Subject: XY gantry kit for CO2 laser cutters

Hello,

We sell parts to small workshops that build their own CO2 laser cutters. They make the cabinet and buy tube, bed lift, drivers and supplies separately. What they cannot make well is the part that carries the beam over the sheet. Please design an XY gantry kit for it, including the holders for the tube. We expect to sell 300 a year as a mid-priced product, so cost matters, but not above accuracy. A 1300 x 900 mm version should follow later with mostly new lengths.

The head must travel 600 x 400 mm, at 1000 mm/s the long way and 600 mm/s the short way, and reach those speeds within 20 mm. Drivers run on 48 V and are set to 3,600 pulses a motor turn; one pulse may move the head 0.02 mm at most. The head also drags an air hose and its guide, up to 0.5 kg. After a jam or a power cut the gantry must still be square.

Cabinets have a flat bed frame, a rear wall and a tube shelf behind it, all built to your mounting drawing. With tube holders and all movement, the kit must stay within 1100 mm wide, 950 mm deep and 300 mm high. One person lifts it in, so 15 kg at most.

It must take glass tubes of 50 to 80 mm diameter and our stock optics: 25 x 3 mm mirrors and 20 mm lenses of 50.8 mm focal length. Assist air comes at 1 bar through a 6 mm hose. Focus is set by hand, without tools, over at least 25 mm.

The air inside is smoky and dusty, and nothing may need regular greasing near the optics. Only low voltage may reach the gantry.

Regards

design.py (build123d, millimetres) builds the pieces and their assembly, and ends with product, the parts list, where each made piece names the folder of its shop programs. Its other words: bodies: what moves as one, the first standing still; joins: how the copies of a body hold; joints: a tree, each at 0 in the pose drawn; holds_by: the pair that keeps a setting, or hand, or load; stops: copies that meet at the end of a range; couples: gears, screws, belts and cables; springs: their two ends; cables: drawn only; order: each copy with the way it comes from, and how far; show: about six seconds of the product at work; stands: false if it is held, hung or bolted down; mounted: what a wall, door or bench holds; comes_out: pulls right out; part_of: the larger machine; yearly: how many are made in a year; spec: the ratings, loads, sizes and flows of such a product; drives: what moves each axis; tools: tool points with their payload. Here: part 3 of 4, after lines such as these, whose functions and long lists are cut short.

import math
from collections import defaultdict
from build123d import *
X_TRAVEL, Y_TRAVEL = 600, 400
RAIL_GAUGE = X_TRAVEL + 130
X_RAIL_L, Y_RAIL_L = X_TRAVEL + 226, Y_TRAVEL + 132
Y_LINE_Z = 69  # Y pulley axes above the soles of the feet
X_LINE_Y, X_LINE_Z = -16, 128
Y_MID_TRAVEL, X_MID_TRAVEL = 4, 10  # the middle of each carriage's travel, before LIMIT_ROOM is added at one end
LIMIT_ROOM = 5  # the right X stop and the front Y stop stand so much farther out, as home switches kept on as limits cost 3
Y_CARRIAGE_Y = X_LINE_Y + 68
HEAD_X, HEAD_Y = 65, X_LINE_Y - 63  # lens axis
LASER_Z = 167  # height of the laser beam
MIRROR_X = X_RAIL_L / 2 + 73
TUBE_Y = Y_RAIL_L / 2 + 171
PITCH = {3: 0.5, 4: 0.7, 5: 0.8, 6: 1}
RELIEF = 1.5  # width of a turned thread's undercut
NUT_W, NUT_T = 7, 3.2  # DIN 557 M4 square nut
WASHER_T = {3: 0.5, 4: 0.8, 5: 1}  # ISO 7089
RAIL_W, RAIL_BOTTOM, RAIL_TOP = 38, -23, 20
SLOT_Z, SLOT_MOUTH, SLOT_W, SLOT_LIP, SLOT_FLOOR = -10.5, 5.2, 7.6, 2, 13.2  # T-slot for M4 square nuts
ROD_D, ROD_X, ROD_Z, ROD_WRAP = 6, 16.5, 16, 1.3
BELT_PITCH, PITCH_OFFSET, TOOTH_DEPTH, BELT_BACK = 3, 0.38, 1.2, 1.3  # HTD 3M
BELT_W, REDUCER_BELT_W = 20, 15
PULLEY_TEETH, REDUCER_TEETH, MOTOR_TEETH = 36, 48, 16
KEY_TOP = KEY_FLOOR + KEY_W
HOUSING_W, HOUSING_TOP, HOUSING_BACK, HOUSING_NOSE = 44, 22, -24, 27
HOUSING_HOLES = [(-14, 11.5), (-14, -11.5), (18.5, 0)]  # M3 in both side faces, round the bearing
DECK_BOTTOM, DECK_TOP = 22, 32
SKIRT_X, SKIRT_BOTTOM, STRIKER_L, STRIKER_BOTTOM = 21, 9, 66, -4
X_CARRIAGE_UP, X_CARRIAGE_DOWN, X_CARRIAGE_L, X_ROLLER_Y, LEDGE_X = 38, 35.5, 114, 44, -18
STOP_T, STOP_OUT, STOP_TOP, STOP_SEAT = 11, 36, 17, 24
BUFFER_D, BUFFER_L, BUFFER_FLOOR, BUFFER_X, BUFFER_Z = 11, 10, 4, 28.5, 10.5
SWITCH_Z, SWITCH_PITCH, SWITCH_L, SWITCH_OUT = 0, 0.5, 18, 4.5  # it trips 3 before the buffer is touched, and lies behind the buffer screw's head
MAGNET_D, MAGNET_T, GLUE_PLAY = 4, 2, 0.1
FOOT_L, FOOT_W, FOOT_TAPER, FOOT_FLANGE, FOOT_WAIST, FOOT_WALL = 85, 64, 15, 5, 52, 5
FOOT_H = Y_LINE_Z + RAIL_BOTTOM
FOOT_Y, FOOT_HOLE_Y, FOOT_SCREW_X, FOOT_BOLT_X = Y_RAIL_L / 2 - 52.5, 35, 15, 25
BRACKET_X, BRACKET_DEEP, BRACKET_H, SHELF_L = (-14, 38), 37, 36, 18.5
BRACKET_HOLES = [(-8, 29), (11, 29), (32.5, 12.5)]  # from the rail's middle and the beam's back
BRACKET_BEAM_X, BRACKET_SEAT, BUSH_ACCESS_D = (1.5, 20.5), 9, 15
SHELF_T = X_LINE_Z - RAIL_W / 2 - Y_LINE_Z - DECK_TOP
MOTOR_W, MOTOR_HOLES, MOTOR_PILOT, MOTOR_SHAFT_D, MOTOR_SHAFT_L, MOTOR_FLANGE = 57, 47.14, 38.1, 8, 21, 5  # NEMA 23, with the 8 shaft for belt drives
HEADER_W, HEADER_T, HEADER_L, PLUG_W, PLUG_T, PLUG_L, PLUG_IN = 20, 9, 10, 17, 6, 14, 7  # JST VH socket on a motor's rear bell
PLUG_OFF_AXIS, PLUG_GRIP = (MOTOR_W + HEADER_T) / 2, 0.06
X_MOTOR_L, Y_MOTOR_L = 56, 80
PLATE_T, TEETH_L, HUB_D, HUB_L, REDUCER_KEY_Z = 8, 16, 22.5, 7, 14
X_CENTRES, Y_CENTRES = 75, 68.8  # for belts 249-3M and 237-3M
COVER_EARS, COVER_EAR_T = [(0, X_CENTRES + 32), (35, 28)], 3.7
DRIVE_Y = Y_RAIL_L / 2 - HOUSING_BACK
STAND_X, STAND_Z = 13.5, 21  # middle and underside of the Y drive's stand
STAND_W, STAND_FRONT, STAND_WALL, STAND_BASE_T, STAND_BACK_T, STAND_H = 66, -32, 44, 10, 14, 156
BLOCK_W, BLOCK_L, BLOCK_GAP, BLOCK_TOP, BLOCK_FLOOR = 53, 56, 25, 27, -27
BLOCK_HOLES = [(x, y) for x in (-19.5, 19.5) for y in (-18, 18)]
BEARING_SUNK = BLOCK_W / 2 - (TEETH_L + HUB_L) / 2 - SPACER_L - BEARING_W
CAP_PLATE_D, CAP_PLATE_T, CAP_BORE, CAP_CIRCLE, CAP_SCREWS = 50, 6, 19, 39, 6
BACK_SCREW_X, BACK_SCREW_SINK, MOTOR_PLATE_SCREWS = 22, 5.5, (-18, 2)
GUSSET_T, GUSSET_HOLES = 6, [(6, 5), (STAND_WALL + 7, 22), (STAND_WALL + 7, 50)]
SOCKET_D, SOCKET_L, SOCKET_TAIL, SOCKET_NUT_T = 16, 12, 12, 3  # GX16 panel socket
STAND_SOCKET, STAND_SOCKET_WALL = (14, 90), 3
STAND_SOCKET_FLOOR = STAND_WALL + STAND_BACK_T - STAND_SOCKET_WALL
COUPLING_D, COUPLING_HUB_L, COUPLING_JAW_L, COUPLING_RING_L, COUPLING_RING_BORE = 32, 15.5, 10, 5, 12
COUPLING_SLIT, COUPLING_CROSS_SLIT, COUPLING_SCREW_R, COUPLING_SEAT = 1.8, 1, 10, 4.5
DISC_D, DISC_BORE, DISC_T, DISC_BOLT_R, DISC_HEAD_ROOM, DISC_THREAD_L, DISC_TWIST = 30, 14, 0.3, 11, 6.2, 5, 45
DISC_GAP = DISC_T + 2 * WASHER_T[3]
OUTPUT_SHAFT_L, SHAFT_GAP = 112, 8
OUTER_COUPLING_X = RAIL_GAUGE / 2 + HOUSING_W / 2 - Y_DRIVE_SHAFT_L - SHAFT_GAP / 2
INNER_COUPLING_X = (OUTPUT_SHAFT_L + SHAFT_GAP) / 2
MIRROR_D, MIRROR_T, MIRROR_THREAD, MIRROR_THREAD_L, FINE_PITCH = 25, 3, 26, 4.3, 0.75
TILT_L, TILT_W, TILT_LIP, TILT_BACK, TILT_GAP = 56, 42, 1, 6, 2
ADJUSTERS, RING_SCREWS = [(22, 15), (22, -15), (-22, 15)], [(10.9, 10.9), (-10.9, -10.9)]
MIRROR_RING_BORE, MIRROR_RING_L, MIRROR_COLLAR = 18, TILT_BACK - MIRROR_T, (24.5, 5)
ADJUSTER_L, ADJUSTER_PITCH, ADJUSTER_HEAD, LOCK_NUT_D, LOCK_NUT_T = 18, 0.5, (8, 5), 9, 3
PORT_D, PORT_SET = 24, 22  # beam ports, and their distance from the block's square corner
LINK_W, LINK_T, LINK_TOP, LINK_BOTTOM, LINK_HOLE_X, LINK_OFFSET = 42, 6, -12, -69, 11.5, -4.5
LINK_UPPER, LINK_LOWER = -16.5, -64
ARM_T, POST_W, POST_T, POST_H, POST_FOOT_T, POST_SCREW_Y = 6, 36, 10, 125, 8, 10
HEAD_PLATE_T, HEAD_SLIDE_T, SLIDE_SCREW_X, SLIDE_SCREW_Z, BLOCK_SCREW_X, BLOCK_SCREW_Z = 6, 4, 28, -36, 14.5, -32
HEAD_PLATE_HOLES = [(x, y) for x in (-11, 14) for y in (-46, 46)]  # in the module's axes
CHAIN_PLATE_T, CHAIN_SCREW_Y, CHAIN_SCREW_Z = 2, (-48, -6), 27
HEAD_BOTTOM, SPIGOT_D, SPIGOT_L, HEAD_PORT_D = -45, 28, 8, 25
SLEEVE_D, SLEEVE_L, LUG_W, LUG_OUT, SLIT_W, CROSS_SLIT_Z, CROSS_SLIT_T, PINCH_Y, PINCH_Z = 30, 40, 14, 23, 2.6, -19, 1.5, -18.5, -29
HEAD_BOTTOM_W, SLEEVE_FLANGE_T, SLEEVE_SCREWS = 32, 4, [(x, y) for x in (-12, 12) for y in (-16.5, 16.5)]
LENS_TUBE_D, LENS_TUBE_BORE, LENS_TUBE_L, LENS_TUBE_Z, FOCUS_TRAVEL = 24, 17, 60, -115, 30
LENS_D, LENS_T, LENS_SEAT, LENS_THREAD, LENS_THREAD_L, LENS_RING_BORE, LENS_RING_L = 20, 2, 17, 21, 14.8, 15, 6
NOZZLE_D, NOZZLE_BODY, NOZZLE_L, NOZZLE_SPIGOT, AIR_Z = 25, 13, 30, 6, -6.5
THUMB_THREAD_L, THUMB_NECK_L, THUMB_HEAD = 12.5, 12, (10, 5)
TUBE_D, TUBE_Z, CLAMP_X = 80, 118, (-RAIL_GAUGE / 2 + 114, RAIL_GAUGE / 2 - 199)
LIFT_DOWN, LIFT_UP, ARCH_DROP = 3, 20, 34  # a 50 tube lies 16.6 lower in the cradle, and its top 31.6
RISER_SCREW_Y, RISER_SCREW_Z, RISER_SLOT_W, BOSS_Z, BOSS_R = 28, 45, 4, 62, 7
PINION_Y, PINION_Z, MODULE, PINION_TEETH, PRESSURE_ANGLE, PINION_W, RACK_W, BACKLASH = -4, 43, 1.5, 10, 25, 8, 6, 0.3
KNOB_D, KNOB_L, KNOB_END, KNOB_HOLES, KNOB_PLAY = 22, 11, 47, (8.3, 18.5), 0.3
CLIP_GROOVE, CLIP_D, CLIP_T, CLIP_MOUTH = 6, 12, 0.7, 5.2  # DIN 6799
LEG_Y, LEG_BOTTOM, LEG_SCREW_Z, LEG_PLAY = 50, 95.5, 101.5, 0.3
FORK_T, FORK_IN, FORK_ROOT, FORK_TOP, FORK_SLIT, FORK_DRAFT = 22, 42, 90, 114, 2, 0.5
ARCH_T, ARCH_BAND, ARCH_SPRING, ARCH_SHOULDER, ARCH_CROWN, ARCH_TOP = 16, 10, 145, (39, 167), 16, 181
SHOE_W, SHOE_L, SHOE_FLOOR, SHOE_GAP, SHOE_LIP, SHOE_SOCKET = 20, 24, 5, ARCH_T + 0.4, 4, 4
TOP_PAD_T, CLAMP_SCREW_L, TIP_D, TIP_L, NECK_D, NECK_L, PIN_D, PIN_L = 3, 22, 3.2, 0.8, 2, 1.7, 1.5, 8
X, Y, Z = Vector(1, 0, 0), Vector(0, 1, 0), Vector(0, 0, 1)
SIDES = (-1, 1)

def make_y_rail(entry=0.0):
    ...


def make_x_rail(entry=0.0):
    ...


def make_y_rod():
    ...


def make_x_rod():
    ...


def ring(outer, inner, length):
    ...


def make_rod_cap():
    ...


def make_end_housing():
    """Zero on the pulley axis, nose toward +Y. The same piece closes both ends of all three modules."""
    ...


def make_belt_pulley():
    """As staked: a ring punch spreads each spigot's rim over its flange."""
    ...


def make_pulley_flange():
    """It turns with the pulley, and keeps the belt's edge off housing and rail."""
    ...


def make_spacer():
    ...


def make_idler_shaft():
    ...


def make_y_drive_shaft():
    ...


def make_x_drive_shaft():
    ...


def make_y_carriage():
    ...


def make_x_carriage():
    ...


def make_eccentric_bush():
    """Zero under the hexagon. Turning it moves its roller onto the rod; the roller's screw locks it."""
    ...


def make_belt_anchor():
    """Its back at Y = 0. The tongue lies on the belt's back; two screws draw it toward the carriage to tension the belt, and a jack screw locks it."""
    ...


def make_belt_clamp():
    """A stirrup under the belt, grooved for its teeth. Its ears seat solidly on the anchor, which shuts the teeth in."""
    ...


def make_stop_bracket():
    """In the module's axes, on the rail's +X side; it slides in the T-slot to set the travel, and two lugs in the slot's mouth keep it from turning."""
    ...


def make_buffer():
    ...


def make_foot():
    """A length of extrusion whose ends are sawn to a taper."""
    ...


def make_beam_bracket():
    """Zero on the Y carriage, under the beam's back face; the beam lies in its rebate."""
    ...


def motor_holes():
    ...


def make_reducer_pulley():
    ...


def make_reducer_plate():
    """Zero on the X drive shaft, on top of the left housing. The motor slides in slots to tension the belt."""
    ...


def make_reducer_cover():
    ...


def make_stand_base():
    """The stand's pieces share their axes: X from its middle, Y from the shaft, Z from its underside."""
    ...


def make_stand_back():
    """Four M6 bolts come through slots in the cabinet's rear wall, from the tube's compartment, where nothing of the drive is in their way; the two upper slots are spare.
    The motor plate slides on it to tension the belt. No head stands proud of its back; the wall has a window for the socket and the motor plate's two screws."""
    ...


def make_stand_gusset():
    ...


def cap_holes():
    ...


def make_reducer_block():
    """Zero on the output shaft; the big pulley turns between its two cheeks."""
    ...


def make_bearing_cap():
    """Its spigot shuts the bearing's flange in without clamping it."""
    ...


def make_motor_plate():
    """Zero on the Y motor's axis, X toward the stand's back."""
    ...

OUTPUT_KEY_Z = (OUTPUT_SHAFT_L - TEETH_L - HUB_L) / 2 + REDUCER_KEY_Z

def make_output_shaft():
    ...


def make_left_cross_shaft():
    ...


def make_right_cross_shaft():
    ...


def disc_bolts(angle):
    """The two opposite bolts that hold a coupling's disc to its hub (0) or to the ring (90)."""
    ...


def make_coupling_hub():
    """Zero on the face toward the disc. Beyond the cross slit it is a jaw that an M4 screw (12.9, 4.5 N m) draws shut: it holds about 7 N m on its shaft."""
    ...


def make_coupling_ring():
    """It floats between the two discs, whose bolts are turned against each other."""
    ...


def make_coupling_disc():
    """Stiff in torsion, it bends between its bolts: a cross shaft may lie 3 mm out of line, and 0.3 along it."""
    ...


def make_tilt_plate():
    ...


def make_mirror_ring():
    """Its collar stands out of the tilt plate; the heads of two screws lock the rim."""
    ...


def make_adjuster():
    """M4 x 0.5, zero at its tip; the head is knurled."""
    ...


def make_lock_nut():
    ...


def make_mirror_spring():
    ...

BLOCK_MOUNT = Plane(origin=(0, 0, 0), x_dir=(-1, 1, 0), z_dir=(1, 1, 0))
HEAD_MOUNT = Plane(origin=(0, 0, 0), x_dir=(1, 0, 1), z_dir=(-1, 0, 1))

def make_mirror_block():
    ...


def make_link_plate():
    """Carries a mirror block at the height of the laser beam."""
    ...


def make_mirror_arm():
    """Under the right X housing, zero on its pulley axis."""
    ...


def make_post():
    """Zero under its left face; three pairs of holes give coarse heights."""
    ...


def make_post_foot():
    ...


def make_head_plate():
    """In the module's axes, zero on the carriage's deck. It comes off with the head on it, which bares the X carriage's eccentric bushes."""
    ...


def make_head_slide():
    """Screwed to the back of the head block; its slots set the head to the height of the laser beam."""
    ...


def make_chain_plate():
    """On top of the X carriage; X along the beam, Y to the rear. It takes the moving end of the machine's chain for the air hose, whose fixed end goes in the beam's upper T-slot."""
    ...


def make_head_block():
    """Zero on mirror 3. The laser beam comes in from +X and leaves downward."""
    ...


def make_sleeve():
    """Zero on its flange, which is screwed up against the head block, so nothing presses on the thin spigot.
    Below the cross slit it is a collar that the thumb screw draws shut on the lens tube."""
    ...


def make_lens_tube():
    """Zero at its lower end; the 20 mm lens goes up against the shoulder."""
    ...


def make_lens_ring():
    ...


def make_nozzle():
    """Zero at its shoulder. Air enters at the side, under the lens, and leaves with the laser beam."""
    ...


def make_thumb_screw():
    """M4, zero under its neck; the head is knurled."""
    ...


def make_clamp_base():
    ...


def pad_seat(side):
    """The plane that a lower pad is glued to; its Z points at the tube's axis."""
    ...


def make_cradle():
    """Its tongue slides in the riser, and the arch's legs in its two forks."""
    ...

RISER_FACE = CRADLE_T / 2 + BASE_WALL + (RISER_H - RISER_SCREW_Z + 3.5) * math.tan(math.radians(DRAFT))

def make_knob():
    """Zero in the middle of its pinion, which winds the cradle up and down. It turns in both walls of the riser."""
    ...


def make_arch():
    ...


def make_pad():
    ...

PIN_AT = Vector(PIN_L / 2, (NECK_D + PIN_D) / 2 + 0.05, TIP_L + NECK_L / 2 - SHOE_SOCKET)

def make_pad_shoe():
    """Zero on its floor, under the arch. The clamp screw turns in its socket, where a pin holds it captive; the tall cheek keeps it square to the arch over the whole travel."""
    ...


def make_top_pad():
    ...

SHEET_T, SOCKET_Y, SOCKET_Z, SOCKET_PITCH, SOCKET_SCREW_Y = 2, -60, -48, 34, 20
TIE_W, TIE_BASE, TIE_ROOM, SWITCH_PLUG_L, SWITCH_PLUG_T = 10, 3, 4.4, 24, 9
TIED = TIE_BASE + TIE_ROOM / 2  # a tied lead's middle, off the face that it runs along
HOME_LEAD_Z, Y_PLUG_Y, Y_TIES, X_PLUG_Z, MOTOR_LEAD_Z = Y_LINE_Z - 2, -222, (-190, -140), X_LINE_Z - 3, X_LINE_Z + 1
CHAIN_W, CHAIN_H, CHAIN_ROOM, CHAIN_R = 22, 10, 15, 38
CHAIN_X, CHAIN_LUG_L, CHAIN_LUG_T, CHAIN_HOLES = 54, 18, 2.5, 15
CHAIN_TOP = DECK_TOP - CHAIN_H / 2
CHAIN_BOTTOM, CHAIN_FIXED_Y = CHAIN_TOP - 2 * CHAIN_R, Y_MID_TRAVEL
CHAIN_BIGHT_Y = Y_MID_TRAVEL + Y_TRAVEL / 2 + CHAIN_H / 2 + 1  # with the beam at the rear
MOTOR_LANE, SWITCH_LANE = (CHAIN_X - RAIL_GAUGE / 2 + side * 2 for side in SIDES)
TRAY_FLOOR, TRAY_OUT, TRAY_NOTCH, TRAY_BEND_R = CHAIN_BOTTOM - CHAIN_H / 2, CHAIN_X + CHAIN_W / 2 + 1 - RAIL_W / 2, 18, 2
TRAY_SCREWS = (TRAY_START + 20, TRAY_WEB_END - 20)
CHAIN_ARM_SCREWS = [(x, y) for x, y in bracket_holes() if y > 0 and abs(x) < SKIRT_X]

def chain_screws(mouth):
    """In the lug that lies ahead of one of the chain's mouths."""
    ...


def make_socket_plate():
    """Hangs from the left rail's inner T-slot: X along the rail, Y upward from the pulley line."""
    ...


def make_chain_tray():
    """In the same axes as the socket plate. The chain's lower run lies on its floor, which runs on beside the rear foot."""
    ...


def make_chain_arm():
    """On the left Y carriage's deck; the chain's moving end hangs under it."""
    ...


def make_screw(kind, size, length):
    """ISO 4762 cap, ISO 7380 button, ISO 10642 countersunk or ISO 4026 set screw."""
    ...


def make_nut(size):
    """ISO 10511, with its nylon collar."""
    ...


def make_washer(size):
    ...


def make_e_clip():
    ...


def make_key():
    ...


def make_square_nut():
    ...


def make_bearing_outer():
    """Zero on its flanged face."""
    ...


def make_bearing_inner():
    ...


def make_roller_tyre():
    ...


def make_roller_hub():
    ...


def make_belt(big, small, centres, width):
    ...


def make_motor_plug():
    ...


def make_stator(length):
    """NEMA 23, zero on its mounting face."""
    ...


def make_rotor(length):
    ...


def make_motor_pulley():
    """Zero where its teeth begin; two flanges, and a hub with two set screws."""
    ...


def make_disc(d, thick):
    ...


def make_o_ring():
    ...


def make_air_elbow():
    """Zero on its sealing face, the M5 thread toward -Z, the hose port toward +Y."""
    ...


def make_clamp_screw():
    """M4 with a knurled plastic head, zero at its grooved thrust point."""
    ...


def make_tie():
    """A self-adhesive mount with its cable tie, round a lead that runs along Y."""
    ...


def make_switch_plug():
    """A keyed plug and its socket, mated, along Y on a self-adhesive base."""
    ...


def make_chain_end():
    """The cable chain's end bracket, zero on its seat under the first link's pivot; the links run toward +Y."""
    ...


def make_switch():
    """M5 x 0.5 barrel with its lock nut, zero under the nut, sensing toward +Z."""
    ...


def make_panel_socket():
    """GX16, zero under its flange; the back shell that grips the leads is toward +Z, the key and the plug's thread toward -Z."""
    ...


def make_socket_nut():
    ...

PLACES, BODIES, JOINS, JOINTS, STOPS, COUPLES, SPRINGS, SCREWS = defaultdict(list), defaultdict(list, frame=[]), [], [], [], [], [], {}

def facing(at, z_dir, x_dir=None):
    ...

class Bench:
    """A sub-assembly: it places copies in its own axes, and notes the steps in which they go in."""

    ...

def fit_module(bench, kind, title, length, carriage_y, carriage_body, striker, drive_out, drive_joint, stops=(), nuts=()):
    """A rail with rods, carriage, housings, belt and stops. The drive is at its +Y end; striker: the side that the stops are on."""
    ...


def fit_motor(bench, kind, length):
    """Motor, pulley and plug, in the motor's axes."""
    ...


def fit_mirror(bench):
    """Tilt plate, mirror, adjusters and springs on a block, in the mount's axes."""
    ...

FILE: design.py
def fit_corner_mirror(bench):
    """Link plate, block and mirror, in the block's axes, whose Z points down. Gives the unit and the seats of its lower screws."""
    def seats(z):
        return [(LINK_OFFSET + side * LINK_HOLE_X, -PORT_SET - LINK_T, -z) for side in SIDES]

    unit = bench.aside()
    unit.put("Mirror block")
    unit.put("Link plate", facing((LINK_OFFSET, -PORT_SET - LINK_T, 0), Y, X), -Y, 15)
    unit.screws("Cap screw", 3, 12, seats(LINK_UPPER), -Y)
    fit_mirror(unit.within(Location(BLOCK_MOUNT)))
    return unit, seats(LINK_LOWER)


def fit_socket(bench, piece, wall):
    bench.put(piece, way=Z, travel=15)
    bench.put("Socket nut", Pos(0, 0, -wall - SOCKET_NUT_T), -Z, 15)


def fit_coupling(bench):
    """Along Z, zero in the middle of its ring. Gives the hubs, the one toward -Z first."""
    bench.put("Coupling ring")
    hubs = []
    for side in SIDES:
        half = bench.within(facing((0, 0, side * (COUPLING_RING_L / 2 + DISC_GAP)), side * Z, X.rotate(Axis.Z, DISC_TWIST * (side > 0))))
        unit, under = half.aside(), -(WASHER_T[3] + DISC_T) * Z
        hubs.append(unit.put("Coupling hub"))
        unit.washers(3, disc_bolts(0), -Z)
        unit.put("Coupling disc", Pos(under), -Z, 10)
        unit.screws("Button screw", 3, 5, [at + under for at in disc_bolts(0)], -Z)
        half.washers(3, [at - DISC_GAP * Z for at in disc_bolts(90)], Z)
        half.put_group(f"{hubs[-1]} with its disc", unit, Z, 15)
        half.screws("Button screw", 3, 5, [at - WASHER_T[3] * Z for at in disc_bolts(90)], Z, travel=25)
        half.screws("Cap screw", 4, 12, [(COUPLING_SCREW_R, COUPLING_SEAT, COUPLING_HUB_L - COUPLING_JAW_L / 2)], Y)
    return hubs


def fit_wiring(bench, profile):
    """Sockets, tray and cable chain, on the left module's inner side."""
    panel = bench.within(facing((RAIL_W / 2, SOCKET_Y, 0), X, Y))
    unit = panel.aside()
    unit.put("Socket plate")
    for side, piece in zip(SIDES, ("Gantry socket", "Motor socket")):
        fit_socket(unit.within(Pos(side * SOCKET_PITCH / 2, SOCKET_Z, SHEET_T)), piece, SHEET_T)
    panel.put_group("socket plate", unit, Z)
    panel.screws("Button screw", 4, 8, panel.washers(4, [(side * SOCKET_SCREW_Y, SLOT_Z, SHEET_T) for side in SIDES], Z), Z)
    tray = bench.within(facing((RAIL_W / 2, 0, 0), X, Y))
    tray.put("Chain tray", way=Z)
    tray.screws("Button screw", 4, 8, tray.washers(4, [(y, SLOT_Z, SHEET_T) for y in TRAY_SCREWS], Z), Z)
    arm = bench.within(Pos(0, Y_CARRIAGE_Y, DECK_TOP), "gantry")
    arm.put("Chain arm", way=Z)
    arm.screws("Button screw", 4, 8, [(*at, SHEET_T) for at in CHAIN_ARM_SCREWS], Z)
    for body, mouth, z, way in (("gantry", Y_CARRIAGE_Y, DECK_TOP, -Z), ("frame", CHAIN_FIXED_Y, TRAY_FLOOR, Z)):
        end, seats = bench.within(body=body), [Vector(*at, z) for at in chain_screws(mouth)]
        end.put("Chain end", facing((CHAIN_X, mouth, z), way, way.Z * X), way, 10)
        end.screws("Button screw", 3, 10, [at + CHAIN_LUG_T * way for at in seats], way)
        for at in seats:
            end.put("Nut M3", facing(at - SHEET_T * way, -way), -way, 10)
    for piece, y in (("Switch plug", Y_PLUG_Y), *(("Cable tie", y) for y in Y_TIES)):
        bench.stick(piece, (RAIL_W / 2, y, HOME_LEAD_Z - Y_LINE_Z), X, Z, profile)


def fit_tube_clamp(bench, k):
    """With the riser's two screws slack the knob winds the cradle to the beam's height; with the forks' two slack the arch comes down to the tube's size."""
    lift, top, knob = f"cradle {k}", f"arch {k}", f"knob {k}"
    base = bench.put("Clamp base")
    carried = bench.within(body=lift)
    cradle = carried.put("Cradle", way=Z, travel=50)
    pinion = bench.put("Knob", facing((0, PINION_Y, PINION_Z), X, Y), X, 30, knob)
    bench.put("E-clip", facing((-RISER_FACE - KNOB_PLAY, PINION_Y, PINION_Z), -X, -Z), Z, 15, knob)
    bench.hinge(knob, (0, PINION_Y, PINION_Z), X)
    COUPLES.append({"follows": knob, "drive": lift, "ratio": 360 / (math.pi * MODULE * PINION_TEETH), "between": [pinion, cradle]})

    def bolted(on, size, face, y, z):
        screws = on.screws("Button screw", size, 30, on.washers(size, [(-face, side * y, z) for side in SIDES], -X), -X)
        for at in on.washers(size, [(face, side * y, z) for side in SIDES], X):
            on.put(f"Nut M{size}", facing(at, X), X, 12)
        return screws[0]

    riser_screw = bolted(bench, 3, RISER_FACE, RISER_SCREW_Y, RISER_SCREW_Z)
    for side in SIDES:
        JOINS.append([carried.put("Pad", Location(pad_seat(side)), Z, 10), cradle, "glue"])
    unit = bench.aside(body=top)
    arch = unit.put("Arch")
    unit.put("Square nut", Pos(0, 0, ARCH_TOP - ARCH_BAND / 2 - NUT_T / 2), X, 20)
    crown = unit.within(Pos(0, 0, ARCH_TOP - ARCH_BAND))
    crown.put("Clamp screw", Pos(0, 0, -SHOE_SOCKET), Z, 20)
    shoe = crown.put("Pad shoe", way=-Z, travel=15)
    JOINS.append([crown.put("Shoe pin", facing(PIN_AT, -X), X, 20), shoe, "press"])
    JOINS.append([crown.put("Top pad", Pos(0, 0, -SHOE_FLOOR - TOP_PAD_T), -Z, 10), shoe, "glue"])
    bench.put_group(top, unit, Z, 30)
    fork_screw = bolted(carried, 4, FORK_T / 2, LEG_Y, LEG_SCREW_Z)
    for name, on, z, ends, pair in ((lift, bench.body, RISER_SCREW_Z, {-LIFT_DOWN: [cradle, base], LIFT_UP: [cradle, riser_screw]}, [base, cradle]),
                                    (top, lift, LEG_SCREW_Z, {-ARCH_DROP: [arch, cradle], 0: [arch, fork_screw]}, [cradle, arch])):
        JOINTS.append({"name": name, "type": "slide", "on": on, "moves": name, "at": bench.point((0, 0, z)), "axis": [0, 0, 1], "range": list(ends), "holds_by": pair})
        STOPS.extend({"joint": name, "at": at, "between": between} for at, between in ends.items())


# Set screws, roller screws, disc bolts and the mirrors' spring screws go in with medium thread locker.
ORDER = []
floor = Bench(Location(), "frame", ORDER)

# Y modules on their feet
Y_STOP = (Y_TRAVEL + STRIKER_L + STOP_T) / 2 + BUFFER_L
y_modules, y_benches = [], [floor.aside(Pos(side * RAIL_GAUGE / 2, 0, Y_LINE_Z)) for side in SIDES]
for side, title, module in zip(SIDES, ("left", "right"), y_benches):
    y_modules.append(fit_module(module, "Y", title, Y_RAIL_L, Y_CARRIAGE_Y, "gantry", side, -side, "Y shaft", stops=[Y_MID_TRAVEL + end * Y_STOP - LIMIT_ROOM * (end < 0) for end in SIDES if side < 0],
                                nuts=[(1, y) for y in (SOCKET_Y - SOCKET_SCREW_Y, SOCKET_Y + SOCKET_SCREW_Y, *TRAY_SCREWS) if side < 0]))
    for end in SIDES:
        module.put("Foot", Pos(0, end * FOOT_Y, -Y_LINE_Z), -Z)
        module.screws("Cap screw", 4, 12, [(a * FOOT_SCREW_X, end * FOOT_Y + b * FOOT_HOLE_Y, RAIL_BOTTOM - FOOT_FLANGE) for a in SIDES for b in SIDES], -Z, travel=15)
    if side < 0:
        fit_wiring(module, y_modules[0]["rail"])

# Y drive
stand = floor.aside(Pos(STAND_X, DRIVE_Y, STAND_Z))
gear = stand.within(Pos(0, 0, Y_LINE_Z - STAND_Z))
gear.put("Reducer block")
stand.put("Stand base", way=-Z)
stand.screws("Cap screw", 5, 12, [(x, y, 5.5) for x, y in BLOCK_HOLES], -Z)
wall = stand.aside()
wall.put("Stand back")
fit_socket(wall.within(facing((STAND_SOCKET[0], STAND_SOCKET_FLOOR, STAND_SOCKET[1]), -Y)), "Motor socket", STAND_SOCKET_WALL)
stand.put_group("stand back", wall, Y)
stand.screws("Cap screw", 5, 16, [(side * BACK_SCREW_X, STAND_WALL + STAND_BACK_T - BACK_SCREW_SINK, STAND_BASE_T / 2) for side in SIDES], Y)
y_motor = gear.within(facing((-BLOCK_GAP / 2 - PLATE_T, 0, Y_CENTRES), X, Y))
y_motor.put("Motor plate", way=-X, travel=15)
y_motor.screws("Cap screw", 4, 16, [(STAND_WALL + STAND_BACK_T - 6, y, PLATE_T / 2) for y in MOTOR_PLATE_SCREWS], X)
y_pinion = fit_motor(y_motor, "Y", Y_MOTOR_L)
y_motor.screws("Cap screw", 4, 12, [(x, y, -MOTOR_FLANGE) for x, y in motor_holes()], -Z)
y_wheel = gear.put("Reducer pulley", facing((-(TEETH_L + HUB_L) / 2, 0, 0), X, -Y), -Y, 60, "Y shaft")
# The endless belt is laid round both pulleys before the shaft goes in; sliding the motor plate up tensions it.
y_belt = gear.put("Y reducer belt", facing((-HUB_L / 2, 0, 0), X, Y), in_place="wound")
spindle = gear.aside()
output = spindle.keyed_shaft("Output shaft", facing((-OUTPUT_SHAFT_L / 2, 0, 0), X, -Y), OUTPUT_KEY_Z, "Y shaft")
gear.put_group(f"{output} with its key", spindle, X, 100)
gear.screws("Set screw", 4, 5, [(TEETH_L / 2, -KEY_TOP - 5, 0)], -Y, "Y shaft", 30)
for side in SIDES:
    gear.put("Spacer", facing((side * (TEETH_L + HUB_L) / 2, 0, 0), side * X), side * X, 60, "Y shaft")
    gear.bearing((side * (BLOCK_W / 2 - BEARING_SUNK), 0, 0), side * X, output, "Y shaft")
    gear.put("Bearing cap", facing((side * BLOCK_W / 2, 0, 0), side * X, Y), side * X, 45)
    gear.screws("Cap screw", 3, 12, [(side * (BLOCK_W / 2 + CAP_PLATE_T), y, z) for y, z in cap_holes()], side * X)
stand.put("Stand gusset", facing((-STAND_W / 2 - GUSSET_T, 0, 0), X, Y), -X, 15)
stand.screws("Countersunk screw", 4, 12, [(-STAND_W / 2 - GUSSET_T, y, z) for y, z in GUSSET_HOLES], -X)

# Cross shafts. Each coupling can later be slid back on its cross shaft, which frees the Y drive.
cross_shafts = [floor.aside(Pos(0, DRIVE_Y, Y_LINE_Z), "Y shaft") for side in SIDES]
for side, title, module, line in zip(SIDES, ("Left", "Right"), y_modules, cross_shafts):
    inner, outer = STAND_X + side * INNER_COUPLING_X, side * OUTER_COUPLING_X
    cross = line.put(f"{title} cross shaft", facing((inner + side * SHAFT_GAP / 2, 0, 0), side * X))
    for name, x, way, shafts in (("inner", inner, -side * X, (output, cross)), ("outer", outer, side * X, (cross, module["shaft"]))):
        unit = line.aside(facing((x, 0, 0), side * X, -Y))
        JOINS.extend([hub, gripped, "clamp"] for hub, gripped in zip(fit_coupling(unit), shafts))
        line.put_group(f"{title.lower()} {name} coupling", unit, way, 25)
floor.put_group("left Y module", y_benches[0], Z, 120)

for name, unit in (("left cross shaft", cross_shafts[0]), ("Y drive", stand), ("right cross shaft", cross_shafts[1]), ("right Y module", y_benches[1])):
    floor.put_group(name, unit, X, 30)

# X module: its own X is up, its Y to the left, its Z to the front
X_STOP = (X_TRAVEL + STRIKER_L + STOP_T) / 2 + BUFFER_L
beam = floor.aside(body="gantry")
module = beam.within(facing((0, X_LINE_Y, X_LINE_Z), -Y, Z))
x_module = fit_module(module, "X", "X", X_RAIL_L, -HEAD_X, "head", 1, 1, "X shaft", stops=[-X_MID_TRAVEL + end * X_STOP - LIMIT_ROOM * (end < 0) for end in (1, -1)],
                      nuts=[(-1, -(side * RAIL_GAUGE / 2 + x)) for side in SIDES for x in BRACKET_BEAM_X])
brackets = [Pos(side * RAIL_GAUGE / 2, X_LINE_Y - RAIL_BOTTOM, Y_LINE_Z + DECK_TOP) for side in SIDES]
seated = []
for place in brackets:
    bracket = beam.within(place)
    seated.append(bracket.put("Beam bracket", way=-Z))
    bracket.screws("Button screw", 4, 8, [(x, RAIL_BOTTOM - SLOT_Z, SHELF_T - 3) for x in BRACKET_BEAM_X], -Z)
    bracket.screws("Cap screw", 4, 16, [(x, BRACKET_SEAT, SHELF_T + RAIL_W / 2 - FOOT_SCREW_X) for x in BRACKET_BEAM_X], Y, travel=50)

reducer = beam.within(Pos(HOUSING_BACK - X_RAIL_L / 2, X_LINE_Y, X_LINE_Z + HOUSING_W / 2))
reducer.put("Reducer plate", way=Z, travel=40)
reducer.screws("Cap screw", 3, 10, [(-y, -z, PLATE_T - 3.5) for y, z in HOUSING_HOLES], Z)
x_pinion = fit_motor(reducer.within(Pos(0, X_CENTRES, 0) * Rot(0, 0, 90)), "X", X_MOTOR_L)
reducer.screws("Button screw", 4, 14, [(x, X_CENTRES + y, PLATE_T - 3) for x, y in motor_holes()], Z)
for x, y in motor_holes():  # the motor's corner notches keep these nuts from turning
    reducer.put("Square nut", Pos(x, X_CENTRES + y, -MOTOR_FLANGE - NUT_T), -Z, 55)
reducer.put("Key", Pos(0, 0, PLATE_T + 1 + REDUCER_KEY_Z), X, 10, "X shaft")
x_wheel = reducer.put("Reducer pulley", Pos(0, 0, PLATE_T + 1), Z, 30, "X shaft")
reducer.screws("Set screw", 4, 5, [(KEY_TOP + 5, 0, PLATE_T + 1 + TEETH_L + HUB_L / 2)], X, "X shaft")
x_belt = reducer.put("X reducer belt", Pos(0, 0, PLATE_T + 1 + TEETH_L / 2), in_place="wound")
reducer.put("Reducer cover", Pos(0, 0, PLATE_T), Z, 35)
reducer.put("Thumb screw", Pos(*reducer.washers(4, [(*COVER_EARS[0], PLATE_T + COVER_EAR_T)], Z)), Z, 20)
reducer.screws("Cap screw", 3, 10, reducer.washers(3, [(*COVER_EARS[1], PLATE_T + COVER_EAR_T)], Z), Z)
beam.within(brackets[0]).stick("Cable tie", (sum(BRACKET_X) / 2, BRACKET_DEEP, MOTOR_LEAD_Z - Y_LINE_Z - DECK_TOP), Y, Z, seated[0])
beam.stick("Switch plug", (SWITCH_LANE, X_LINE_Y - RAIL_BOTTOM, X_PLUG_Z), Y, X, x_module["rail"])

arm = beam.within(Pos(X_RAIL_L / 2 - HOUSING_BACK, X_LINE_Y, X_LINE_Z - HOUSING_W / 2 - ARM_T))
arm.put("Mirror arm", way=-Z)
arm.screws("Button screw", 3, 10, [(x, -z, 0) for x, z in HOUSING_HOLES], -Z)
second = beam.within(facing((MIRROR_X, HEAD_Y, LASER_Z), -Z, X))
unit, seats = fit_corner_mirror(second)
second.put_group("mirror 2 mount", unit, Y, 30)
second.screws("Cap screw", 3, 12, [(x, -PORT_SET, z) for x, y, z in seats], Y)

# Head
deck = module.within(Pos(0, -HEAD_X, DECK_TOP), "head")
deck.put("Head plate", way=Z)
deck.screws("Button screw", 4, 14, [(x, y, HEAD_PLATE_T) for x, y in HEAD_PLATE_HOLES], Z)
lid = beam.within(Pos(HEAD_X, X_LINE_Y, X_LINE_Z + X_CARRIAGE_UP), "head")
lid.put("Chain plate", way=Z)
lid.screws("Button screw", 3, 8, [(-y, -CHAIN_SCREW_Z, CHAIN_PLATE_T) for y in CHAIN_SCREW_Y], Z)
head = floor.aside(Pos(HEAD_X, HEAD_Y, LASER_Z), "head")
head.put("Head block")
collar = head.within(Pos(0, 0, HEAD_BOTTOM))
sleeve = collar.put("Sleeve", way=-Z, travel=15)
collar.screws("Button screw", 3, 10, [(x, y, -SLEEVE_FLANGE_T) for x, y in SLEEVE_SCREWS], -Z)
head.put("Head slide", facing((0, TILT_W / 2 + HEAD_SLIDE_T, 0), -Y, X), Y, 10)
head.screws("Countersunk screw", 4, 10, [(side * BLOCK_SCREW_X, TILT_W / 2 + HEAD_SLIDE_T, BLOCK_SCREW_Z) for side in SIDES], Y)
fit_mirror(head.within(Location(HEAD_MOUNT)))
on_beam = beam.within(Pos(HEAD_X, HEAD_Y, LASER_Z), "head")
on_beam.put_group("head", head, -Y, 30)
on_beam.screws("Button screw", 4, 10, on_beam.washers(4, [(side * SLIDE_SCREW_X, TILT_W / 2, SLIDE_SCREW_Z + step) for side in SIDES for step in (-7, 7)], -Y), -Y)
cell = on_beam.aside(Pos(0, 0, LENS_TUBE_Z), "lens tube")
lens_tube = cell.put("Lens tube")
cell.put("Lens", Pos(0, 0, LENS_SEAT - LENS_T), -Z, 25)
cell.put("Lens O-ring", Pos(0, 0, LENS_SEAT - LENS_T - 0.6), -Z, 25)
cell.put("Lens ring", Pos(0, 0, LENS_SEAT - LENS_T - 1.2) * Rot(180, 0, 0), -Z, 25)
nozzle = cell.put("Nozzle", way=-Z, travel=12)
cell.put("Air elbow", facing((1 - NOZZLE_D / 2, 0, AIR_Z), -X, -Y), -X, 10)
on_beam.put_group("lens tube", cell, -Z, 40)
on_beam.put("Thumb screw", facing((-LUG_W / 2, PINCH_Y, HEAD_BOTTOM + PINCH_Z), -X), -X, 20)

floor.put_group("beam", beam, Z, 150)
for place in brackets:
    floor.within(place, "gantry").screws("Cap screw", 4, 25, [(x, y, BRACKET_H - 16.5) for x, y in BRACKET_HOLES], Z, travel=50)

# Mirror 1 on its post
first = floor.aside(facing((MIRROR_X, TUBE_Y, LASER_Z), -Z, Y))
unit, seats = fit_corner_mirror(first)
post = Bench(Pos(MIRROR_X - PORT_SET, TUBE_Y + LINK_OFFSET, 0), "frame", first.steps)
post.put("Post", Pos(0, 0, POST_FOOT_T))
post.put("Post foot", way=-Z)
post.screws("Countersunk screw", 5, 16, [(POST_T / 2, side * POST_SCREW_Y, 0) for side in SIDES], -Z)
first.put_group("mirror 1 mount", unit, -Y, 30)
first.screws("Cap screw", 3, 12, seats, -Y)
floor.put_group("post", first, Z, 60)

# Tube clamps, on the cabinet's tube shelf so that the tube's axis meets mirror 1
for k, x in enumerate(CLAMP_X, 1):
    clamp = floor.aside(Pos(x, TUBE_Y, LASER_Z - TUBE_Z))
    fit_tube_clamp(clamp, k)
    floor.put_group(f"tube clamp {k}", clamp, Z, 60)

if __name__ == "__main__":
    def copies(piece, shape):
        return [shape.moved(place) for place in PLACES[piece]]

    def screws(piece):
        return copies(piece, make_screw(*SCREWS[piece]))

    assembly = Compound(children=[
        *copies("Y rail", make_y_rail()),  # Y rail
        *copies("Y rod", make_y_rod()),  # Y rod
        *copies("Square nut", make_square_nut()),  # Square nut
        *copies("Y carriage", make_y_carriage()),  # Y carriage
        *copies("Eccentric bush", make_eccentric_bush()),  # Eccentric bush
        *copies("Washer M5", make_washer(5)),  # Washer M5
        *copies("Roller hub", make_roller_hub()),  # Roller hub
        *copies("Roller tyre", make_roller_tyre()),  # Roller tyre
        *copies("Belt anchor", make_belt_anchor()),  # Belt anchor
        *copies("Belt clamp", make_belt_clamp()),  # Belt clamp
        *copies("Magnet", make_disc(MAGNET_D, MAGNET_T)),  # Magnet
        *copies("Rod cap", make_rod_cap()),  # Rod cap
        *copies("End housing", make_end_housing()),  # End housing
        *copies("Belt pulley", make_belt_pulley()),  # Belt pulley
        *copies("Pulley flange", make_pulley_flange()),  # Pulley flange
        *copies("Y drive shaft", make_y_drive_shaft()),  # Y drive shaft
        *copies("Key", make_key()),  # Key
        *copies("Spacer", make_spacer()),  # Spacer
        *copies("Bearing outer ring", make_bearing_outer()),  # Bearing outer ring
        *copies("Bearing inner ring", make_bearing_inner()),  # Bearing inner ring
        *copies("Idler shaft", make_idler_shaft()),  # Idler shaft
        *copies("Y belt", make_belt(PULLEY_TEETH, PULLEY_TEETH, Y_RAIL_L - 2 * HOUSING_BACK, BELT_W)),  # Y belt
        *copies("Stop bracket", make_stop_bracket()),  # Stop bracket
        *copies("Buffer", make_buffer()),  # Buffer
        *copies("Home switch", make_switch()),  # Home switch
        *copies("Foot", make_foot()),  # Foot
        *copies("Socket plate", make_socket_plate()),  # Socket plate
        *copies("Gantry socket", make_panel_socket()),  # Gantry socket
        *copies("Socket nut", make_socket_nut()),  # Socket nut
        *copies("Washer M4", make_washer(4)),  # Washer M4
        *copies("Chain tray", make_chain_tray()),  # Chain tray
        *copies("Chain arm", make_chain_arm()),  # Chain arm
        *copies("Chain end", make_chain_end()),  # Chain end
        *copies("Switch plug", make_switch_plug()),  # Switch plug
        *copies("Cable tie", make_tie()),  # Cable tie
        *copies("Reducer block", make_reducer_block()),  # Reducer block
        *copies("Reducer pulley", make_reducer_pulley()),  # Reducer pulley
        *copies("Y reducer belt", make_belt(REDUCER_TEETH, MOTOR_TEETH, Y_CENTRES, REDUCER_BELT_W)),  # Y reducer belt
        *copies("Output shaft", make_output_shaft()),  # Output shaft
        *copies("Bearing cap", make_bearing_cap()),  # Bearing cap
        *copies("Stand base", make_stand_base()),  # Stand base
        *copies("Stand back", make_stand_back()),  # Stand back
        *copies("Motor socket", make_panel_socket()),  # Motor socket
        *copies("Stand gusset", make_stand_gusset()),  # Stand gusset
        *copies("Motor plate", make_motor_plate()),  # Motor plate
        *copies("Y motor", make_stator(Y_MOTOR_L)),  # Y motor
        *copies("Y motor rotor", make_rotor(Y_MOTOR_L)),  # Y motor rotor
        *copies("Motor pulley", make_motor_pulley()),  # Motor pulley
        *copies("Motor plug", make_motor_plug()),  # Motor plug
        *copies("Left cross shaft", make_left_cross_shaft()),  # Left cross shaft
        *copies("Coupling ring", make_coupling_ring()),  # Coupling ring
        *copies("Coupling hub", make_coupling_hub()),  # Coupling hub
        *copies("Coupling disc", make_coupling_disc()),  # Coupling disc
        *copies("Right cross shaft", make_right_cross_shaft()),  # Right cross shaft
        *copies("X rail", make_x_rail()),  # X rail
        *copies("X rod", make_x_rod()),  # X rod
        *copies("X carriage", make_x_carriage()),  # X carriage
        *copies("X drive shaft", make_x_drive_shaft()),  # X drive shaft
        *copies("X belt", make_belt(PULLEY_TEETH, PULLEY_TEETH, X_RAIL_L - 2 * HOUSING_BACK, BELT_W)),  # X belt
        *copies("Beam bracket", make_beam_bracket()),  # Beam bracket
        *copies("Reducer plate", make_reducer_plate()),  # Reducer plate
        *copies("X motor", make_stator(X_MOTOR_L)),  # X motor
        *copies("X motor rotor", make_rotor(X_MOTOR_L)),  # X motor rotor
        *copies("X reducer belt", make_belt(REDUCER_TEETH, MOTOR_TEETH, X_CENTRES, REDUCER_BELT_W)),  # X reducer belt
        *copies("Reducer cover", make_reducer_cover()),  # Reducer cover
        *copies("Thumb screw", make_thumb_screw()),  # Thumb screw
        *copies("Washer M3", make_washer(3)),  # Washer M3
        *copies("Mirror arm", make_mirror_arm()),  # Mirror arm
        *copies("Mirror block", make_mirror_block()),  # Mirror block
        *copies("Link plate", make_link_plate()),  # Link plate
        *copies("Tilt plate", make_tilt_plate()),  # Tilt plate
        *copies("Mirror", make_disc(MIRROR_D, MIRROR_T)),  # Mirror
        *copies("Mirror ring", make_mirror_ring()),  # Mirror ring
        *copies("Lock nut", make_lock_nut()),  # Lock nut
        *copies("Adjuster", make_adjuster()),  # Adjuster
        *copies("Mirror spring", make_mirror_spring()),  # Mirror spring
        *copies("Head plate", make_head_plate()),  # Head plate
        *copies("Chain plate", make_chain_plate()),  # Chain plate
        *copies("Head block", make_head_block()),  # Head block
        *copies("Sleeve", make_sleeve()),  # Sleeve
        *copies("Head slide", make_head_slide()),  # Head slide
        *copies("Lens tube", make_lens_tube()),  # Lens tube
        *copies("Lens", make_disc(LENS_D, LENS_T)),  # Lens
        *copies("Lens O-ring", make_o_ring()),  # Lens O-ring
        *copies("Lens ring", make_lens_ring()),  # Lens ring
        *copies("Nozzle", make_nozzle()),  # Nozzle
        *copies("Air elbow", make_air_elbow()),  # Air elbow
        *copies("Post", make_post()),  # Post
        *copies("Post foot", make_post_foot()),  # Post foot
        *copies("Clamp base", make_clamp_base()),  # Clamp base
        *copies("Cradle", make_cradle()),  # Cradle
        *copies("Nut M3", make_nut(3)),  # Nut M3
        *copies("Knob", make_knob()),  # Knob
        *copies("E-clip", make_e_clip()),  # E-clip
        *copies("Pad", make_pad()),  # Pad
        *copies("Arch", make_arch()),  # Arch
        *copies("Nut M4", make_nut(4)),  # Nut M4
        *copies("Clamp screw", make_clamp_screw()),  # Clamp screw
        *copies("Pad shoe", make_pad_shoe()),  # Pad shoe
        *copies("Shoe pin", ring(PIN_D, PIN_D - 0.6, PIN_L)),  # Shoe pin
        *copies("Top pad", make_top_pad()),  # Top pad
        *screws("Button screw M3x5"),  # Button screw M3x5
        *screws("Button screw M3x8"),  # Button screw M3x8
        *screws("Button screw M3x10"),  # Button screw M3x10
        *screws("Button screw M3x30"),  # Button screw M3x30
        *screws("Button screw M4x8"),  # Button screw M4x8
        *screws("Button screw M4x10"),  # Button screw M4x10
        *screws("Button screw M4x14"),  # Button screw M4x14
        *screws("Button screw M4x30"),  # Button screw M4x30
        *screws("Button screw M5x20"),  # Button screw M5x20
        *screws("Cap screw M3x10"),  # Cap screw M3x10
        *screws("Cap screw M3x12"),  # Cap screw M3x12
        *screws("Cap screw M3x25"),  # Cap screw M3x25
        *screws("Cap screw M3x40"),  # Cap screw M3x40
        *screws("Cap screw M4x10"),  # Cap screw M4x10
        *screws("Cap screw M4x12"),  # Cap screw M4x12
        *screws("Cap screw M4x16"),  # Cap screw M4x16
        *screws("Cap screw M4x25"),  # Cap screw M4x25
        *screws("Cap screw M5x12"),  # Cap screw M5x12
        *screws("Cap screw M5x16"),  # Cap screw M5x16
        *screws("Countersunk screw M4x10"),  # Countersunk screw M4x10
        *screws("Countersunk screw M4x12"),  # Countersunk screw M4x12
        *screws("Countersunk screw M5x16"),  # Countersunk screw M5x16
        *screws("Set screw M3x8"),  # Set screw M3x8
        *screws("Set screw M4x5"),  # Set screw M4x5
        *screws("Set screw M4x8"),  # Set screw M4x8
    ])

ALU, EXTRUDED, BRASS = "aluminium 6061-T6", "aluminium 6063-T6", "brass C360"
GREY, BLACK, BRIGHT, COPPER = "#5c5c5e anodised aluminium", "#3c3c3e anodised aluminium", "#e2d9d0 anodised aluminium", "#e8996c anodised aluminium"
RED, OFF_WHITE, PLATED = "#dc3530 plastic", "#f0f0ea plastic", "zinc steel"
STANDARDS = {"Cap screw": "ISO4762", "Button screw": "ISO7380", "Countersunk screw": "ISO10642", "Set screw": "ISO4026"}


def made(material, finish, *names, **more):
    return {name: {"folder": name.lower().replace(" ", "_"), "material": material, "finish": finish, **more} for name in names}


def thread(male, d, pitch, start, end):
    return {"male": male, "d": d, "pitch": pitch, "from": list(start), "to": list(end)}


def bought(name, finish, material, grams, *threads):
    return {"bought": name, "finish": finish, "material": material, "grams": grams, **({"threads": list(threads)} if threads else {})}


X_MOTOR, Y_MOTOR = "stepper motor NEMA 23 57x56 1.2 N m 3 A 48 V, shaft 8", "stepper motor NEMA 23 57x80 2 N m 3 A 48 V, shaft 8"
BEARING, ROLLER = "flanged ball bearing F6900ZZ 10x22x6", "U-groove track roller bearing SG15 5x17x8"
PIECES = {
    **made(EXTRUDED, BRIGHT, "Y rail", "X rail", set=True),
    **made(EXTRUDED, GREY, "Foot"),
    **made("hardened shaft steel", "chrome", "Y rod", "X rod", "Left cross shaft", "Right cross shaft"),
    **made("steel C45", "steel", "Idler shaft", "Y drive shaft", "X drive shaft", "Output shaft"),
    **made(ALU, "aluminium", "Belt pulley", set=True),
    **made(ALU, "aluminium", "Reducer pulley", "Spacer"),
    **made(ALU, GREY, "End housing", "Y carriage", "X carriage", "Stop bracket", "Beam bracket", "Reducer plate", "Stand base", "Stand back", "Stand gusset",
           "Reducer block", "Bearing cap", "Motor plate", "Post", "Post foot", "Head plate"),
    **made(ALU, BLACK, "Belt anchor", "Belt clamp", "Mirror block", "Link plate", "Mirror arm", "Head slide", "Head block", "Sleeve"),
    **made(ALU, COPPER, "Coupling hub", "Coupling ring"),
    **made("stainless spring steel 301", "stainless steel", "Coupling disc"),
    **made("aluminium 5052-H32", "aluminium", "Pulley flange", "Chain plate", "Socket plate", "Chain tray", "Chain arm"),
    **made(ALU, "#dc3530 anodised aluminium", "Pad shoe"),
    **made("free-cutting steel 11SMnPb30", "blackened steel", "Eccentric bush"),
    **made(ALU, BLACK, "Tilt plate", threads=[thread(False, MIRROR_THREAD, FINE_PITCH, (0, 0, TILT_BACK), (0, 0, TILT_BACK - MIRROR_THREAD_L)),
                                              *[thread(False, 4, ADJUSTER_PITCH, (x, y, TILT_BACK), (x, y, -TILT_LIP)) for x, y in ADJUSTERS]]),
    **made(ALU, BLACK, "Mirror ring", threads=[thread(True, MIRROR_THREAD, FINE_PITCH, (0, 0, 0), (0, 0, MIRROR_RING_L))]),
    **made(ALU, BLACK, "Lens tube", threads=[thread(False, LENS_THREAD, FINE_PITCH, (0, 0, 0), (0, 0, LENS_THREAD_L))]),
    **made(ALU, BLACK, "Lens ring", threads=[thread(True, LENS_THREAD, FINE_PITCH, (0, 0, 0), (0, 0, LENS_RING_L))]),
    **made(ALU, BLACK, "Nozzle", threads=[thread(True, LENS_THREAD, FINE_PITCH, (0, 0, RELIEF), (0, 0, NOZZLE_SPIGOT))]),
    **made(BRASS, "brass", "Adjuster", threads=[thread(True, 4, ADJUSTER_PITCH, (0, 0, 1), (0, 0, ADJUSTER_L - RELIEF))]),
    **made(BRASS, "brass", "Lock nut", threads=[thread(False, 4, ADJUSTER_PITCH, (0, 0, 0), (0, 0, LOCK_NUT_T))]),
    **made(BRASS, "brass", "Thumb screw", threads=[thread(True, 4, PITCH[4], (0, 0, -RELIEF), (0, 0, -THUMB_THREAD_L))]),
    **made("stainless steel 304", "stainless steel", "Mirror spring"),
    **made("TPU", RED, "Rod cap", "Buffer"),
    **made("rubber EPDM", RED, "Pad", "Top pad"),
    **made("ABS", "#47474a plastic", "Reducer cover"),
    **made("ABS", OFF_WHITE, "Clamp base", "Cradle", "Arch"),
    **made("PA12", OFF_WHITE, "Knob"),
    "X motor": bought(X_MOTOR, "aluminium", "steel", 520),
    "X motor rotor": bought(X_MOTOR, "steel", "steel", 180),
    "Y motor": bought(Y_MOTOR, "aluminium", "steel", 800),
    "Y motor rotor": bought(Y_MOTOR, "steel", "steel", 300),
    "Motor pulley": bought("timing pulley HTD 3M 16 teeth for 15 mm belt, bore 8", "aluminium", "aluminium", 9,
                           thread(False, 4, PITCH[4], (MOTOR_SHAFT_D / 2, 0, -4), (8, 0, -4)), thread(False, 4, PITCH[4], (0, MOTOR_SHAFT_D / 2, -4), (0, 8, -4))),
    "Key": bought("parallel key DIN 6885 A 3x3x14", "steel", "steel", 1),
    "Bearing outer ring": bought(BEARING, "steel", "bearing steel", 8),
    "Bearing inner ring": bought(BEARING, "steel", "bearing steel", 3),
    "Roller tyre": bought(ROLLER, "steel", "bearing steel", 8),
    "Roller hub": bought(ROLLER, "steel", "bearing steel", 2),
    "Y belt": bought("timing belt HTD 3M 20 wide, steel-corded polyurethane, by the metre, for Y", "#2c2c2c rubber", "rubber", 75),
    "X belt": bought("timing belt HTD 3M 20 wide, steel-corded polyurethane, by the metre, for X", "#2c2c2c rubber", "rubber", 110),
    "Y reducer belt": bought("timing belt HTD 237-3M-15", "black rubber", "rubber", 9),
    "X reducer belt": bought("timing belt HTD 249-3M-15", "black rubber", "rubber", 10),
    "Mirror": bought("CO2 laser mirror 25 x 3, gold on silicon", "#c8803c brass", "glass", 3.5),
    "Lens": bought("ZnSe lens 20 mm, focal length 50.8", "#e8b040 clear", "glass", 3),
    "Lens O-ring": {"bought": "ORING 17x1.5"},
    "Air elbow": bought("push-in elbow with throttle, M5 to 6 mm hose", "chrome", "brass", 16, thread(True, 5, PITCH[5], (0, 0, 0), (0, 0, -4))),
    "Clamp screw": bought("thumb screw M4x22 with plastic head and grooved thrust point", RED, "steel", 3, thread(True, 4, PITCH[4], (0, 0, SHOE_SOCKET + 1), (0, 0, CLAMP_SCREW_L))),
    "E-clip": {"bought": f"DIN6799 {CLIP_GROOVE}", "finish": PLATED},
    "Shoe pin": bought(f"spring pin ISO 8752 {PIN_D}x{PIN_L}", "blackened steel", "spring steel", 0.07),
    "Home switch": bought("Hall proximity switch M5x0.5, 5 mT, 24 V 10 mA", "stainless steel", "stainless steel", 4, thread(True, 5, SWITCH_PITCH, (0, 0, 0), (0, 0, SWITCH_OUT - SWITCH_L))),
    "Magnet": {"bought": f"MAGNET {MAGNET_D}x{MAGNET_T}"},
    "Cable tie": bought("self-adhesive tie mount 10 x 10 with tie", "black plastic", "PA6", 0.5),
    "Chain end": bought("end bracket of a cable chain 7 x 15, bend radius 38, 22 links of 15", "black plastic", "PA6", 1.6),
    "Motor plug": bought("friction-lock plug JST VH 4-pin 7 A", "white plastic", "PA6", 2),
    "Switch plug": bought("plug and socket JST SM 3-pin on a self-adhesive base", "black plastic", "PA6", 2),
    "Gantry socket": bought("panel socket GX16 5-pin 5 A with strain-relief shell", "chrome", "zinc", 10, thread(True, SOCKET_D, 1, (0, 0, 0), (0, 0, -SOCKET_L))),
    "Motor socket": bought("panel socket GX16 4-pin 7 A with strain-relief shell", "chrome", "zinc", 10, thread(True, SOCKET_D, 1, (0, 0, 0), (0, 0, -SOCKET_L))),
    "Socket nut": bought("panel nut M16x1", "chrome", "brass", 3, thread(False, SOCKET_D, 1, (0, 0, 0), (0, 0, SOCKET_NUT_T))),
    "Square nut": bought("square nut DIN 557 M4", "zinc steel", "steel", 1, thread(False, 4, PITCH[4], (0, 0, 0), (0, 0, NUT_T))),
    **{f"Washer M{size}": {"bought": f"ISO7089 M{size}", "finish": PLATED} for size in WASHER_T},
    **{f"Nut M{size}": {"bought": f"ISO10511 M{size}", "finish": PLATED} for size in (3, 4)},
    **{piece: {"bought": f"{STANDARDS[kind]} M{size}x{length}", "finish": PLATED} for piece, (kind, size, length) in SCREWS.items()},
}

Y_RANGE = [Y_MID_TRAVEL + end * Y_TRAVEL / 2 - LIMIT_ROOM * (end < 0) - Y_CARRIAGE_Y for end in SIDES]
X_RANGE = [X_MID_TRAVEL + end * X_TRAVEL / 2 + LIMIT_ROOM * (end > 0) - HEAD_X for end in SIDES]
DEGREES_A_MM = 360 / (PULLEY_TEETH * BELT_PITCH)


def lead(d, **runs):
    """A cable through the corners given for each body in turn; each corner is rounded to a little over three diameters, or to the radius that follows its place."""
    corners = [(body, Vector(point[:3]), (*point, 3.2 * d)[3]) for body, points in runs.items() for point in points]
    ways = [(b[1] - a[1]).normalized() for a, b in zip(corners, corners[1:])]
    through = [(*corners[0][:2], ways[0])]
    for (body, point, radius), before, after in zip(corners[1:], ways, ways[1:]):
        back = radius * math.tan(math.radians(before.get_angle(after)) / 2)
        through += [(body, at, way) for at, way in ((point - before * back, before), (point + after * back, after)) if (at - through[-1][1]).length > 0.01]
    through.append((*corners[-1][:2], ways[-1]))
    return {"d": d, "finish": "black rubber", "through": [[body, [round(v, 2) for v in at], [round(v, 4) for v in way]] for body, at, way in through]}


# Cable runs. Only the beam's two leads travel: continuous-flex cable that lies side by side in the chain, at a radius of 9.5 diameters or more.
TAIL_X, TAIL_Z = -RAIL_GAUGE / 2 + RAIL_W / 2 + SHEET_T + SOCKET_TAIL, Y_LINE_Z + SOCKET_Z
GANTRY_SOCKET_Y, MOTOR_SOCKET_Y = (SOCKET_Y + side * SOCKET_PITCH / 2 for side in SIDES)
BEHIND_BEAM, UPPER_RUN, LOWER_RUN = X_LINE_Y - RAIL_BOTTOM + TIED, Y_LINE_Z + CHAIN_TOP, Y_LINE_Z + CHAIN_BOTTOM
SWITCH_TAIL, PLUG_TAIL = SWITCH_L - SWITCH_OUT - STOP_T / 2, HEADER_L - PLUG_IN + PLUG_L


def bight(x):
    return [(x, CHAIN_BIGHT_Y + CHAIN_R, z, CHAIN_R) for z in (UPPER_RUN, LOWER_RUN)]


def cable_chain():
    x = CHAIN_X - RAIL_GAUGE / 2
    return lead(CHAIN_H, gantry=[(x, Y_CARRIAGE_Y + 1, UPPER_RUN)], frame=[*bight(x), (x, CHAIN_FIXED_Y + 1, LOWER_RUN)])


def through_chain(x, pin_y):
    return [*bight(x), (x, pin_y, LOWER_RUN), (TAIL_X, pin_y, LOWER_RUN)]


def y_motor_lead():
    face, y, z = STAND_X - BLOCK_GAP / 2 - PLATE_T, DRIVE_Y + PLUG_OFF_AXIS, Y_LINE_Z + Y_CENTRES
    x, behind, over = face - Y_MOTOR_L + PLUG_TAIL, DRIVE_Y + STAND_WALL - 5, z + 15
    tail_x, tail_y, tail_z = STAND_X + STAND_SOCKET[0], DRIVE_Y + STAND_SOCKET_FLOOR - SOCKET_TAIL, STAND_Z + STAND_SOCKET[1]
    return lead(4, frame=[(x, y, z), (x + 10, y, z), (face - 18, behind, over), (tail_x, behind, over), (tail_x, behind - 26, over), (tail_x, behind - 26, tail_z), (tail_x, tail_y, tail_z)])


def x_motor_lead():
    x, y, z = HOUSING_BACK - X_RAIL_L / 2, X_LINE_Y + X_CENTRES + PLUG_OFF_AXIS, X_LINE_Z + HOUSING_W / 2 - X_MOTOR_L + PLUG_TAIL
    beside, behind = x + MOTOR_W / 2 + 13, BEHIND_BEAM + BRACKET_DEEP
    return lead(4, gantry=[(x, y, z), (x, y, MOTOR_LEAD_Z), (beside, y, MOTOR_LEAD_Z), (beside, behind, MOTOR_LEAD_Z), (MOTOR_LANE, behind, MOTOR_LEAD_Z),
                           (MOTOR_LANE, behind - 26, MOTOR_LEAD_Z), (MOTOR_LANE, behind - 26, UPPER_RUN)], frame=through_chain(MOTOR_LANE, MOTOR_SOCKET_Y))


def x_home_leads():
    """The switch's own tail to its plug, and the lead from there."""
    tail, z = X_MID_TRAVEL - X_STOP - SWITCH_TAIL, X_LINE_Z + BUFFER_X
    upper, lower = ((SWITCH_LANE, BEHIND_BEAM, X_PLUG_Z - side * SWITCH_PLUG_L / 2) for side in SIDES)
    return [lead(3, gantry=[(tail, X_LINE_Y, z), (tail - 10, X_LINE_Y, z), (tail - 10, BEHIND_BEAM, z), (SWITCH_LANE, BEHIND_BEAM, z), upper]),
            lead(3, gantry=[lower, (SWITCH_LANE, BEHIND_BEAM, UPPER_RUN)], frame=through_chain(SWITCH_LANE, GANTRY_SOCKET_Y + 2))]

def y_home_leads():
    # the first lead crosses aslant under the rail, so that it rises between housing and foot
    x, tail, under = -RAIL_GAUGE / 2 - BUFFER_X, Y_MID_TRAVEL - Y_STOP - LIMIT_ROOM - SWITCH_TAIL, FOOT_H - 4
    y, side, down, pin_y = tail - 10, -RAIL_GAUGE / 2 + RAIL_W / 2 + TIED, GANTRY_SOCKET_Y - 35, GANTRY_SOCKET_Y - 2
    front, rear = ((side, Y_PLUG_Y + end * SWITCH_PLUG_L / 2, HOME_LEAD_Z) for end in SIDES)
    return [lead(3, frame=[(x, tail, Y_LINE_Z), (x, y, Y_LINE_Z), (x, y, under), (side, y + LIMIT_ROOM, under), (side, y + LIMIT_ROOM, HOME_LEAD_Z), front]),
            lead(3, frame=[rear, (side, down, HOME_LEAD_Z), (side, down, TAIL_Z), (TAIL_X + 11, down, TAIL_Z), (TAIL_X + 11, pin_y, TAIL_Z), (TAIL_X, pin_y, TAIL_Z)])]


def goto(x, y, seconds, **how):
    return {"move": {"x": sum(X_RANGE) / 2 + x, "y": sum(Y_RANGE) / 2 + y}, "seconds": seconds, **how}


product = {
    "name": "CO2 laser cutter XY gantry kit",
    "yearly": 300,
    "pieces": PIECES,
    "bodies": dict(BODIES),
    "joins": JOINS,
    "joints": [
        {"name": "y", "type": "slide", "on": "frame", "moves": "gantry", "at": [-RAIL_GAUGE / 2, Y_CARRIAGE_Y, Y_LINE_Z + ROD_Z], "axis": [0, 1, 0], "range": Y_RANGE},
        {"name": "x", "type": "slide", "on": "gantry", "moves": "head", "at": [HEAD_X, X_LINE_Y - ROD_Z, X_LINE_Z], "axis": [1, 0, 0], "range": X_RANGE},
        {"name": "focus", "type": "slide", "on": "head", "moves": "lens tube", "at": [HEAD_X, HEAD_Y, LASER_Z + HEAD_BOTTOM - SLEEVE_L], "axis": [0, 0, 1],
         "range": [0, FOCUS_TRAVEL], "comes_out": True, "holds_by": [sleeve, lens_tube]},
        *JOINTS,
    ],
    "stops": [
        *[{"joint": "y", "at": at, "between": [y_modules[0]["carriage"], buffer]} for at, buffer in zip(Y_RANGE, y_modules[0]["buffers"])],
        *[{"joint": "x", "at": at, "between": [x_module["carriage"], buffer]} for at, buffer in zip(X_RANGE, x_module["buffers"])],
        {"joint": "focus", "at": FOCUS_TRAVEL, "between": [nozzle, sleeve]},
        *STOPS,
    ],
    "couples": [
        {"follows": "Y shaft", "drive": "y", "ratio": -DEGREES_A_MM, "between": [y_modules[0]["pulley"], y_modules[0]["clamp"]], "belt": y_modules[0]["belt"]},
        {"follows": "X shaft", "drive": "x", "ratio": DEGREES_A_MM, "between": [x_module["pulley"], x_module["clamp"]], "belt": x_module["belt"]},
        {"follows": "Y rotor", "drive": "Y shaft", "between": [y_pinion, y_wheel], "belt": y_belt},
        {"follows": "X rotor", "drive": "X shaft", "between": [x_pinion, x_wheel], "belt": x_belt},
        *COUPLES,
    ],
    "drives": [
        {"joint": "y", "by": ["Y motor-1", "Y motor rotor-1"], "rated": 140, "peak": 300, "speed": 600},
        {"joint": "x", "by": ["X motor-1", "X motor rotor-1"], "rated": 80, "peak": 190, "speed": 1000},
    ],
    "tools": [{"on": nozzle, "at": [HEAD_X, HEAD_Y, LASER_Z + LENS_TUBE_Z - NOZZLE_L], "payload_kg": 0.5}],
    "springs": SPRINGS,
